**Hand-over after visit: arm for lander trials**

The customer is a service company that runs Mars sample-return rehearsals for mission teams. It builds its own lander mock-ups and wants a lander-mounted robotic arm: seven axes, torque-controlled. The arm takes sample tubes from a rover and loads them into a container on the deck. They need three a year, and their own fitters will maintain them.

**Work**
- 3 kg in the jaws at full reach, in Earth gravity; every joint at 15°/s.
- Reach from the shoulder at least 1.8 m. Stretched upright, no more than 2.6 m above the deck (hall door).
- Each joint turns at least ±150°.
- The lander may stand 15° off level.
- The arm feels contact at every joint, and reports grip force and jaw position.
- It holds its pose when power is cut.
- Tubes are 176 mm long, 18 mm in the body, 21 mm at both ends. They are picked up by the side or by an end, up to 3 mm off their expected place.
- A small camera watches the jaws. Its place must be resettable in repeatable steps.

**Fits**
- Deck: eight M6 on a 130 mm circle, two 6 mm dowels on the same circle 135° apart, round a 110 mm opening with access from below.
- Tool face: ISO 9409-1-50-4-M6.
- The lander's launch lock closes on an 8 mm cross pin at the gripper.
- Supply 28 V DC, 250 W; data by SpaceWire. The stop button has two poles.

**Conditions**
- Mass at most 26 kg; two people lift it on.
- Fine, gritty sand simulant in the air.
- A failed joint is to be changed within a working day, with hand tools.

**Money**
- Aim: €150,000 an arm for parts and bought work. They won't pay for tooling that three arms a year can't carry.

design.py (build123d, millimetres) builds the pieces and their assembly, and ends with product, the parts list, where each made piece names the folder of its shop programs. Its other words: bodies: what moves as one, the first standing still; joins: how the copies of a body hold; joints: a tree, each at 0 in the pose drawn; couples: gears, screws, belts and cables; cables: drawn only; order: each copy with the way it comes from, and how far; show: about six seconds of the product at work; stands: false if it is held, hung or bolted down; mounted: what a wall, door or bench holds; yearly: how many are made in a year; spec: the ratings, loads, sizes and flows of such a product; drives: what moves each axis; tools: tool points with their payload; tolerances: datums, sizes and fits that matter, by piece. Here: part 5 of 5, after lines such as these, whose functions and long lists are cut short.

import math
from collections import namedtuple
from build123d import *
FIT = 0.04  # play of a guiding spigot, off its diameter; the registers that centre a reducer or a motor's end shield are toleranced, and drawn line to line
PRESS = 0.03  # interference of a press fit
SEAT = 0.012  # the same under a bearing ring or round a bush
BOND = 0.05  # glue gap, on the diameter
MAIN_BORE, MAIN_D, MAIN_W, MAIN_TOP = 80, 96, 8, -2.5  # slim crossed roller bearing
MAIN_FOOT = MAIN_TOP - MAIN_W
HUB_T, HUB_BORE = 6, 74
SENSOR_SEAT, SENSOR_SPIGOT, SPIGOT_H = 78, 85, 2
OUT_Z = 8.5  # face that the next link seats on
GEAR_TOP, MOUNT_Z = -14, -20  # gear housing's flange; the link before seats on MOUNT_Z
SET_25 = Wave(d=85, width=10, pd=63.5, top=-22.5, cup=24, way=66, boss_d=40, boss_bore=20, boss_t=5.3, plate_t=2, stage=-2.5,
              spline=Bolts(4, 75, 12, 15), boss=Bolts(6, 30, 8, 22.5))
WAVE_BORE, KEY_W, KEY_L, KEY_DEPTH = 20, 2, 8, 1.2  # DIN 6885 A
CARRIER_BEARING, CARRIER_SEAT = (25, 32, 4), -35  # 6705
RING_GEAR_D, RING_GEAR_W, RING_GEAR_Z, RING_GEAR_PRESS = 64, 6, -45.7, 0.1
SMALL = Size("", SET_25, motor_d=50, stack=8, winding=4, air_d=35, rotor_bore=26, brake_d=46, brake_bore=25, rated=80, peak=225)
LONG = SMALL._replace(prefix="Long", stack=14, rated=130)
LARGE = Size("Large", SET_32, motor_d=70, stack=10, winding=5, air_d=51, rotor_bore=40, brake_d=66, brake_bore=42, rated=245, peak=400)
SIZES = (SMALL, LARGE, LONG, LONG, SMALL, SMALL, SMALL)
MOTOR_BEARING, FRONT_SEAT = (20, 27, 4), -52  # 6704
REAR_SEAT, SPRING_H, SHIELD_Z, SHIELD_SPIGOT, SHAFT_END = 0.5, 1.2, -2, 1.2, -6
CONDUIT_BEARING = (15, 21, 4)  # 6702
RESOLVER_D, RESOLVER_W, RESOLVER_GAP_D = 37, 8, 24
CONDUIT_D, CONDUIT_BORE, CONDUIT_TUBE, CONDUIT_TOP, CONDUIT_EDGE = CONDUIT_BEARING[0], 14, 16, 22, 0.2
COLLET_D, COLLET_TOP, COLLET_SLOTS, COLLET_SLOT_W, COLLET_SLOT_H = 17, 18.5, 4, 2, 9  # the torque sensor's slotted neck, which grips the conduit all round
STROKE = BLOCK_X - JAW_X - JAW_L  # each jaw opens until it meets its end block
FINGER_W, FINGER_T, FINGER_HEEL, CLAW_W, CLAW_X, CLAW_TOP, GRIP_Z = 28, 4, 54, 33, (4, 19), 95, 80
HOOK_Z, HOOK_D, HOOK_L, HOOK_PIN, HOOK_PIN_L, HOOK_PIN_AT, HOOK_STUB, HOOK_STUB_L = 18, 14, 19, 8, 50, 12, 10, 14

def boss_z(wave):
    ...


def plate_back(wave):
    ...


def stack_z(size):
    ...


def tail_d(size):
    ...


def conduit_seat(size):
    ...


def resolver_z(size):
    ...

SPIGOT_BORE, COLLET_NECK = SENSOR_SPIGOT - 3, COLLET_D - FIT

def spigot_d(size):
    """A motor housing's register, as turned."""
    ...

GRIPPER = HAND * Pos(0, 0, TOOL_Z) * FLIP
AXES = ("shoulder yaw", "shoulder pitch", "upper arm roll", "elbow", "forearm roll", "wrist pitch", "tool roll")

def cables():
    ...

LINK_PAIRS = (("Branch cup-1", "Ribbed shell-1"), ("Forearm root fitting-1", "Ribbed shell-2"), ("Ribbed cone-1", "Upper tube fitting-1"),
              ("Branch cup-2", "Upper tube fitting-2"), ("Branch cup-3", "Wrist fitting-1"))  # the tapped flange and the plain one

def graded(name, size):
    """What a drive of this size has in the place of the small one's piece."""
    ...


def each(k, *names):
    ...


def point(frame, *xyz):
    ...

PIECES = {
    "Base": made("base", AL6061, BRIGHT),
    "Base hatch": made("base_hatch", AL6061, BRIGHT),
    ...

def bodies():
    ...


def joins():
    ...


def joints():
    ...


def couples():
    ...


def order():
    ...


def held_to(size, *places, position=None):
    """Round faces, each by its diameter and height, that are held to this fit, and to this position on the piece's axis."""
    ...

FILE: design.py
def tolerances():
    """Every bearing seat but those on motor shaft and conduit, the registers that keep wave generator, flexspline and circular spline on one axis, and those that centre a motor's rear end.
    On assembly each reducer's run-out is checked with a dial, 0.03 at most, before its screws are tightened."""
    main, true, width = MAIN_FOOT + MAIN_W / 2, dict(position=0.02), MOTOR_BEARING[2]
    features = {
        "Bearing ring": held_to("H6", (MAIN_D, main)),
        "Conduit clamp": held_to("H7", (COLLET_D, 0)),
        "Gear housing": held_to("H6", (SET_25.d, SET_25.top - 5)) + held_to("h6", (MAIN_D, (GEAR_TOP + MAIN_FOOT) / 2), **true),
        "Planet carrier": held_to("js6", (CARRIER_BEARING[0], CARRIER_SEAT + 2)) + held_to("h6", (WAVE_BORE, MOUNT_Z - 0.8), **true),
        "Stow hook": held_to("h6", (HOOK_STUB + PRESS, -HOOK_STUB_L / 2))}
    for size in (SMALL, LARGE):
        wave = size.wave
        features |= {graded(name, size): found for name, found in {
            "Output hub": held_to("h6", (MAIN_BORE, main)) + held_to("H6", (SENSOR_SEAT, HUB_T - 2), **true),
            "Torque sensor": held_to("h6", (SENSOR_SEAT, HUB_T - 2)) + held_to("h6", (wave.boss_bore, boss_z(wave) - 2), position=0.025)
            + held_to("H7", (CONDUIT_D + FIT, HUB_T), position=0.03) + held_to("h7", (COLLET_NECK, OUT_Z + 0.5)),
            "Carrier plate": held_to("h6", (wave.d, plate_back(wave) + 1)) + held_to("JS6", (CARRIER_BEARING[1] - SEAT, CARRIER_SEAT + 2), **true),
            "End shield": held_to("h6", (size.motor_d + BOND, 0.5)) + held_to("H7", (MOTOR_BEARING[1], REAR_SEAT + width / 2), **true)  # slides under its spring
            + held_to("h6", (tail_d(size) - FIT, SHIELD_Z / 2), **true),
            "Resolver cap": held_to("JS6", (CONDUIT_BEARING[1] - SEAT, conduit_seat(size) + 2))
            + held_to("H7", (RESOLVER_D + BOND, resolver_z(size) + 4), (tail_d(size), SHIELD_Z / 2), **true)}.items()}
    for size in (SMALL, LONG, LARGE):
        features[graded("Motor housing", size)] = held_to("h6", (spigot_d(size), plate_back(size.wave) - 1.5)) + held_to("H7", (RING_GEAR_D, RING_GEAR_Z + 3), **true) + held_to(
            "H6", (MOTOR_BEARING[1], FRONT_SEAT + width / 2 + 0.5), position=0.03) + held_to("H7", (size.motor_d + BOND, stack_z(size)), **true)
    return {name: {"general": "ISO 2768-fH", "features": found} for name, found in features.items()} | {
        "together": [["Upper arm tube", "Upper tube fitting"], ["Forearm tube", "Forearm root fitting"], ["Forearm tube", "Wrist fitting"],
                     ["Ribbed barrel", "Shoulder tray"], ["Ribbed barrel", "Elbow tray"], ["Ribbed barrel", "Wrist angle"],
                     ["Large torque sensor", "Large output hub"],
                     *([copy.rpartition("-")[0] for copy in flanges] for flanges in LINK_PAIRS)]}


product = {
    "name": "Lander robot arm",
    "yearly": 3,
    "pieces": PIECES,
    "bodies": bodies(),
    "joins": joins(),
    "joints": joints(),
    "couples": couples(),
    "drives": [*({"joint": axis, "by": each(k, "Motor stator", "Motor rotor"), "rated": size.rated, "peak": size.peak, "speed": 15, "brake": True}
                 for k, (axis, size) in enumerate(zip(AXES, SIZES))),
               {"joint": "upper jaw", "by": ["Gripper motor-1", "Gripper motor shaft-1"], "rated": 300, "peak": 450, "speed": 3.5}],  # 150 N a jaw
    "tools": [{"on": "Gripper finger-1", "at": point(GRIPPER, 0, 0, GRIP_Z), "payload_kg": 3}],
    # Three rails of 28 V, from the lander through the supply socket and the control unit's fuses and suppressor diodes:
    #   motor rail, 7 A (12 A for a second), fused at 10 A, for the joints' motors and the gripper; its battery takes what a sinking arm feeds back.
    #   brake rail, 2 A, fused at 3 A, and at 0.75 A for each coil. It meets the motor rail nowhere in the arm, so no motor can feed it.
    #     The lander's stop button opens both with a pole each: the drives are cut and all brakes fall in, whatever the controllers do.
    #     Each coil's switch takes its gate drive from this rail, so it opens with it, and the coil empties into a 36 V suppressor in about 15 ms.
    #   logic rail, 1 A, fused at 2 A; it stays on in a stop. Each board steps it down: 12 V for gates and Hall sensors, 5 V for the camera, 3.3 V and 1.5 V for the rest.
    # Grey: the base's sockets to the control unit, and from there through the hollow joints to each controller in turn one bundle with the rails
    #   (four cores and contacts for the motors, one each for brakes and logic) and one with six returns. Violet: SpaceWire, data and strobe each way.
    # Controllers 1 to 3 lie in the shoulder box, 4 to 7 in the elbow box. Each has, to its own joint's connector:
    #   orange: three phases, each on three cores and contacts (5 A at most, 8.2 A peak), from its bridge;  yellow: the Hall sensors and the winding's thermistor;
    #   red: the brake coil, wound for the rail (0.21 A, the large one 0.32 A), from its low-side switch;
    #   blue: the resolver, to its exciter and converter inputs;  green, from the gauges' own plug: the torque sensor's two bridges, to its amplifiers.
    # Outside, from the base's four harness sockets to the wrist's, and on through joint 7. White, by the tool's contacts: the gripper's motor (24 V, 0.5 A,
    #   from the control unit's H-bridge), its encoder, and the load cell in a screened cable of its own. Black: the camera (5 V, 0.2 A, and data).
    #   Each has its own number of poles. All four pass a plug under the wrist's cap and another in the tool flange, and the load cell has a third in the gripper.
    # An actuator's plugs pass the conduits; at the controller the crimp contacts go in after threading.
    # Each bundle is laced to a standoff ahead of its plugs, and left slack between two conduits
    "cables": cables(),
    "order": order(),
    "show": [{"move": {"shoulder yaw": -20, "shoulder pitch": -12, "upper arm roll": 25, "elbow": 25, "forearm roll": -30, "wrist pitch": 40}, "seconds": 2},
             {"move": {"tool roll": -175}, "seconds": 1.5},
             {"move": {"shoulder yaw": 25, "shoulder pitch": -20, "upper arm roll": 50, "elbow": 10, "forearm roll": -60, "wrist pitch": -30, "tool roll": -90}, "seconds": 2},
             {"move": {"upper jaw": STROKE}, "seconds": 0.6},
             {"move": {"upper jaw": 0}, "seconds": 0.4},
             {"move": {axis: 0 for axis in AXES}, "seconds": 2}],
    "tolerances": tolerances(),
    "stands": False,
    "mounted": ["Base-1"],  # over an opening in the deck, through which the hatch comes off
    "spec": {"grams": 20000, "volts": 28, "watts": 250},
}
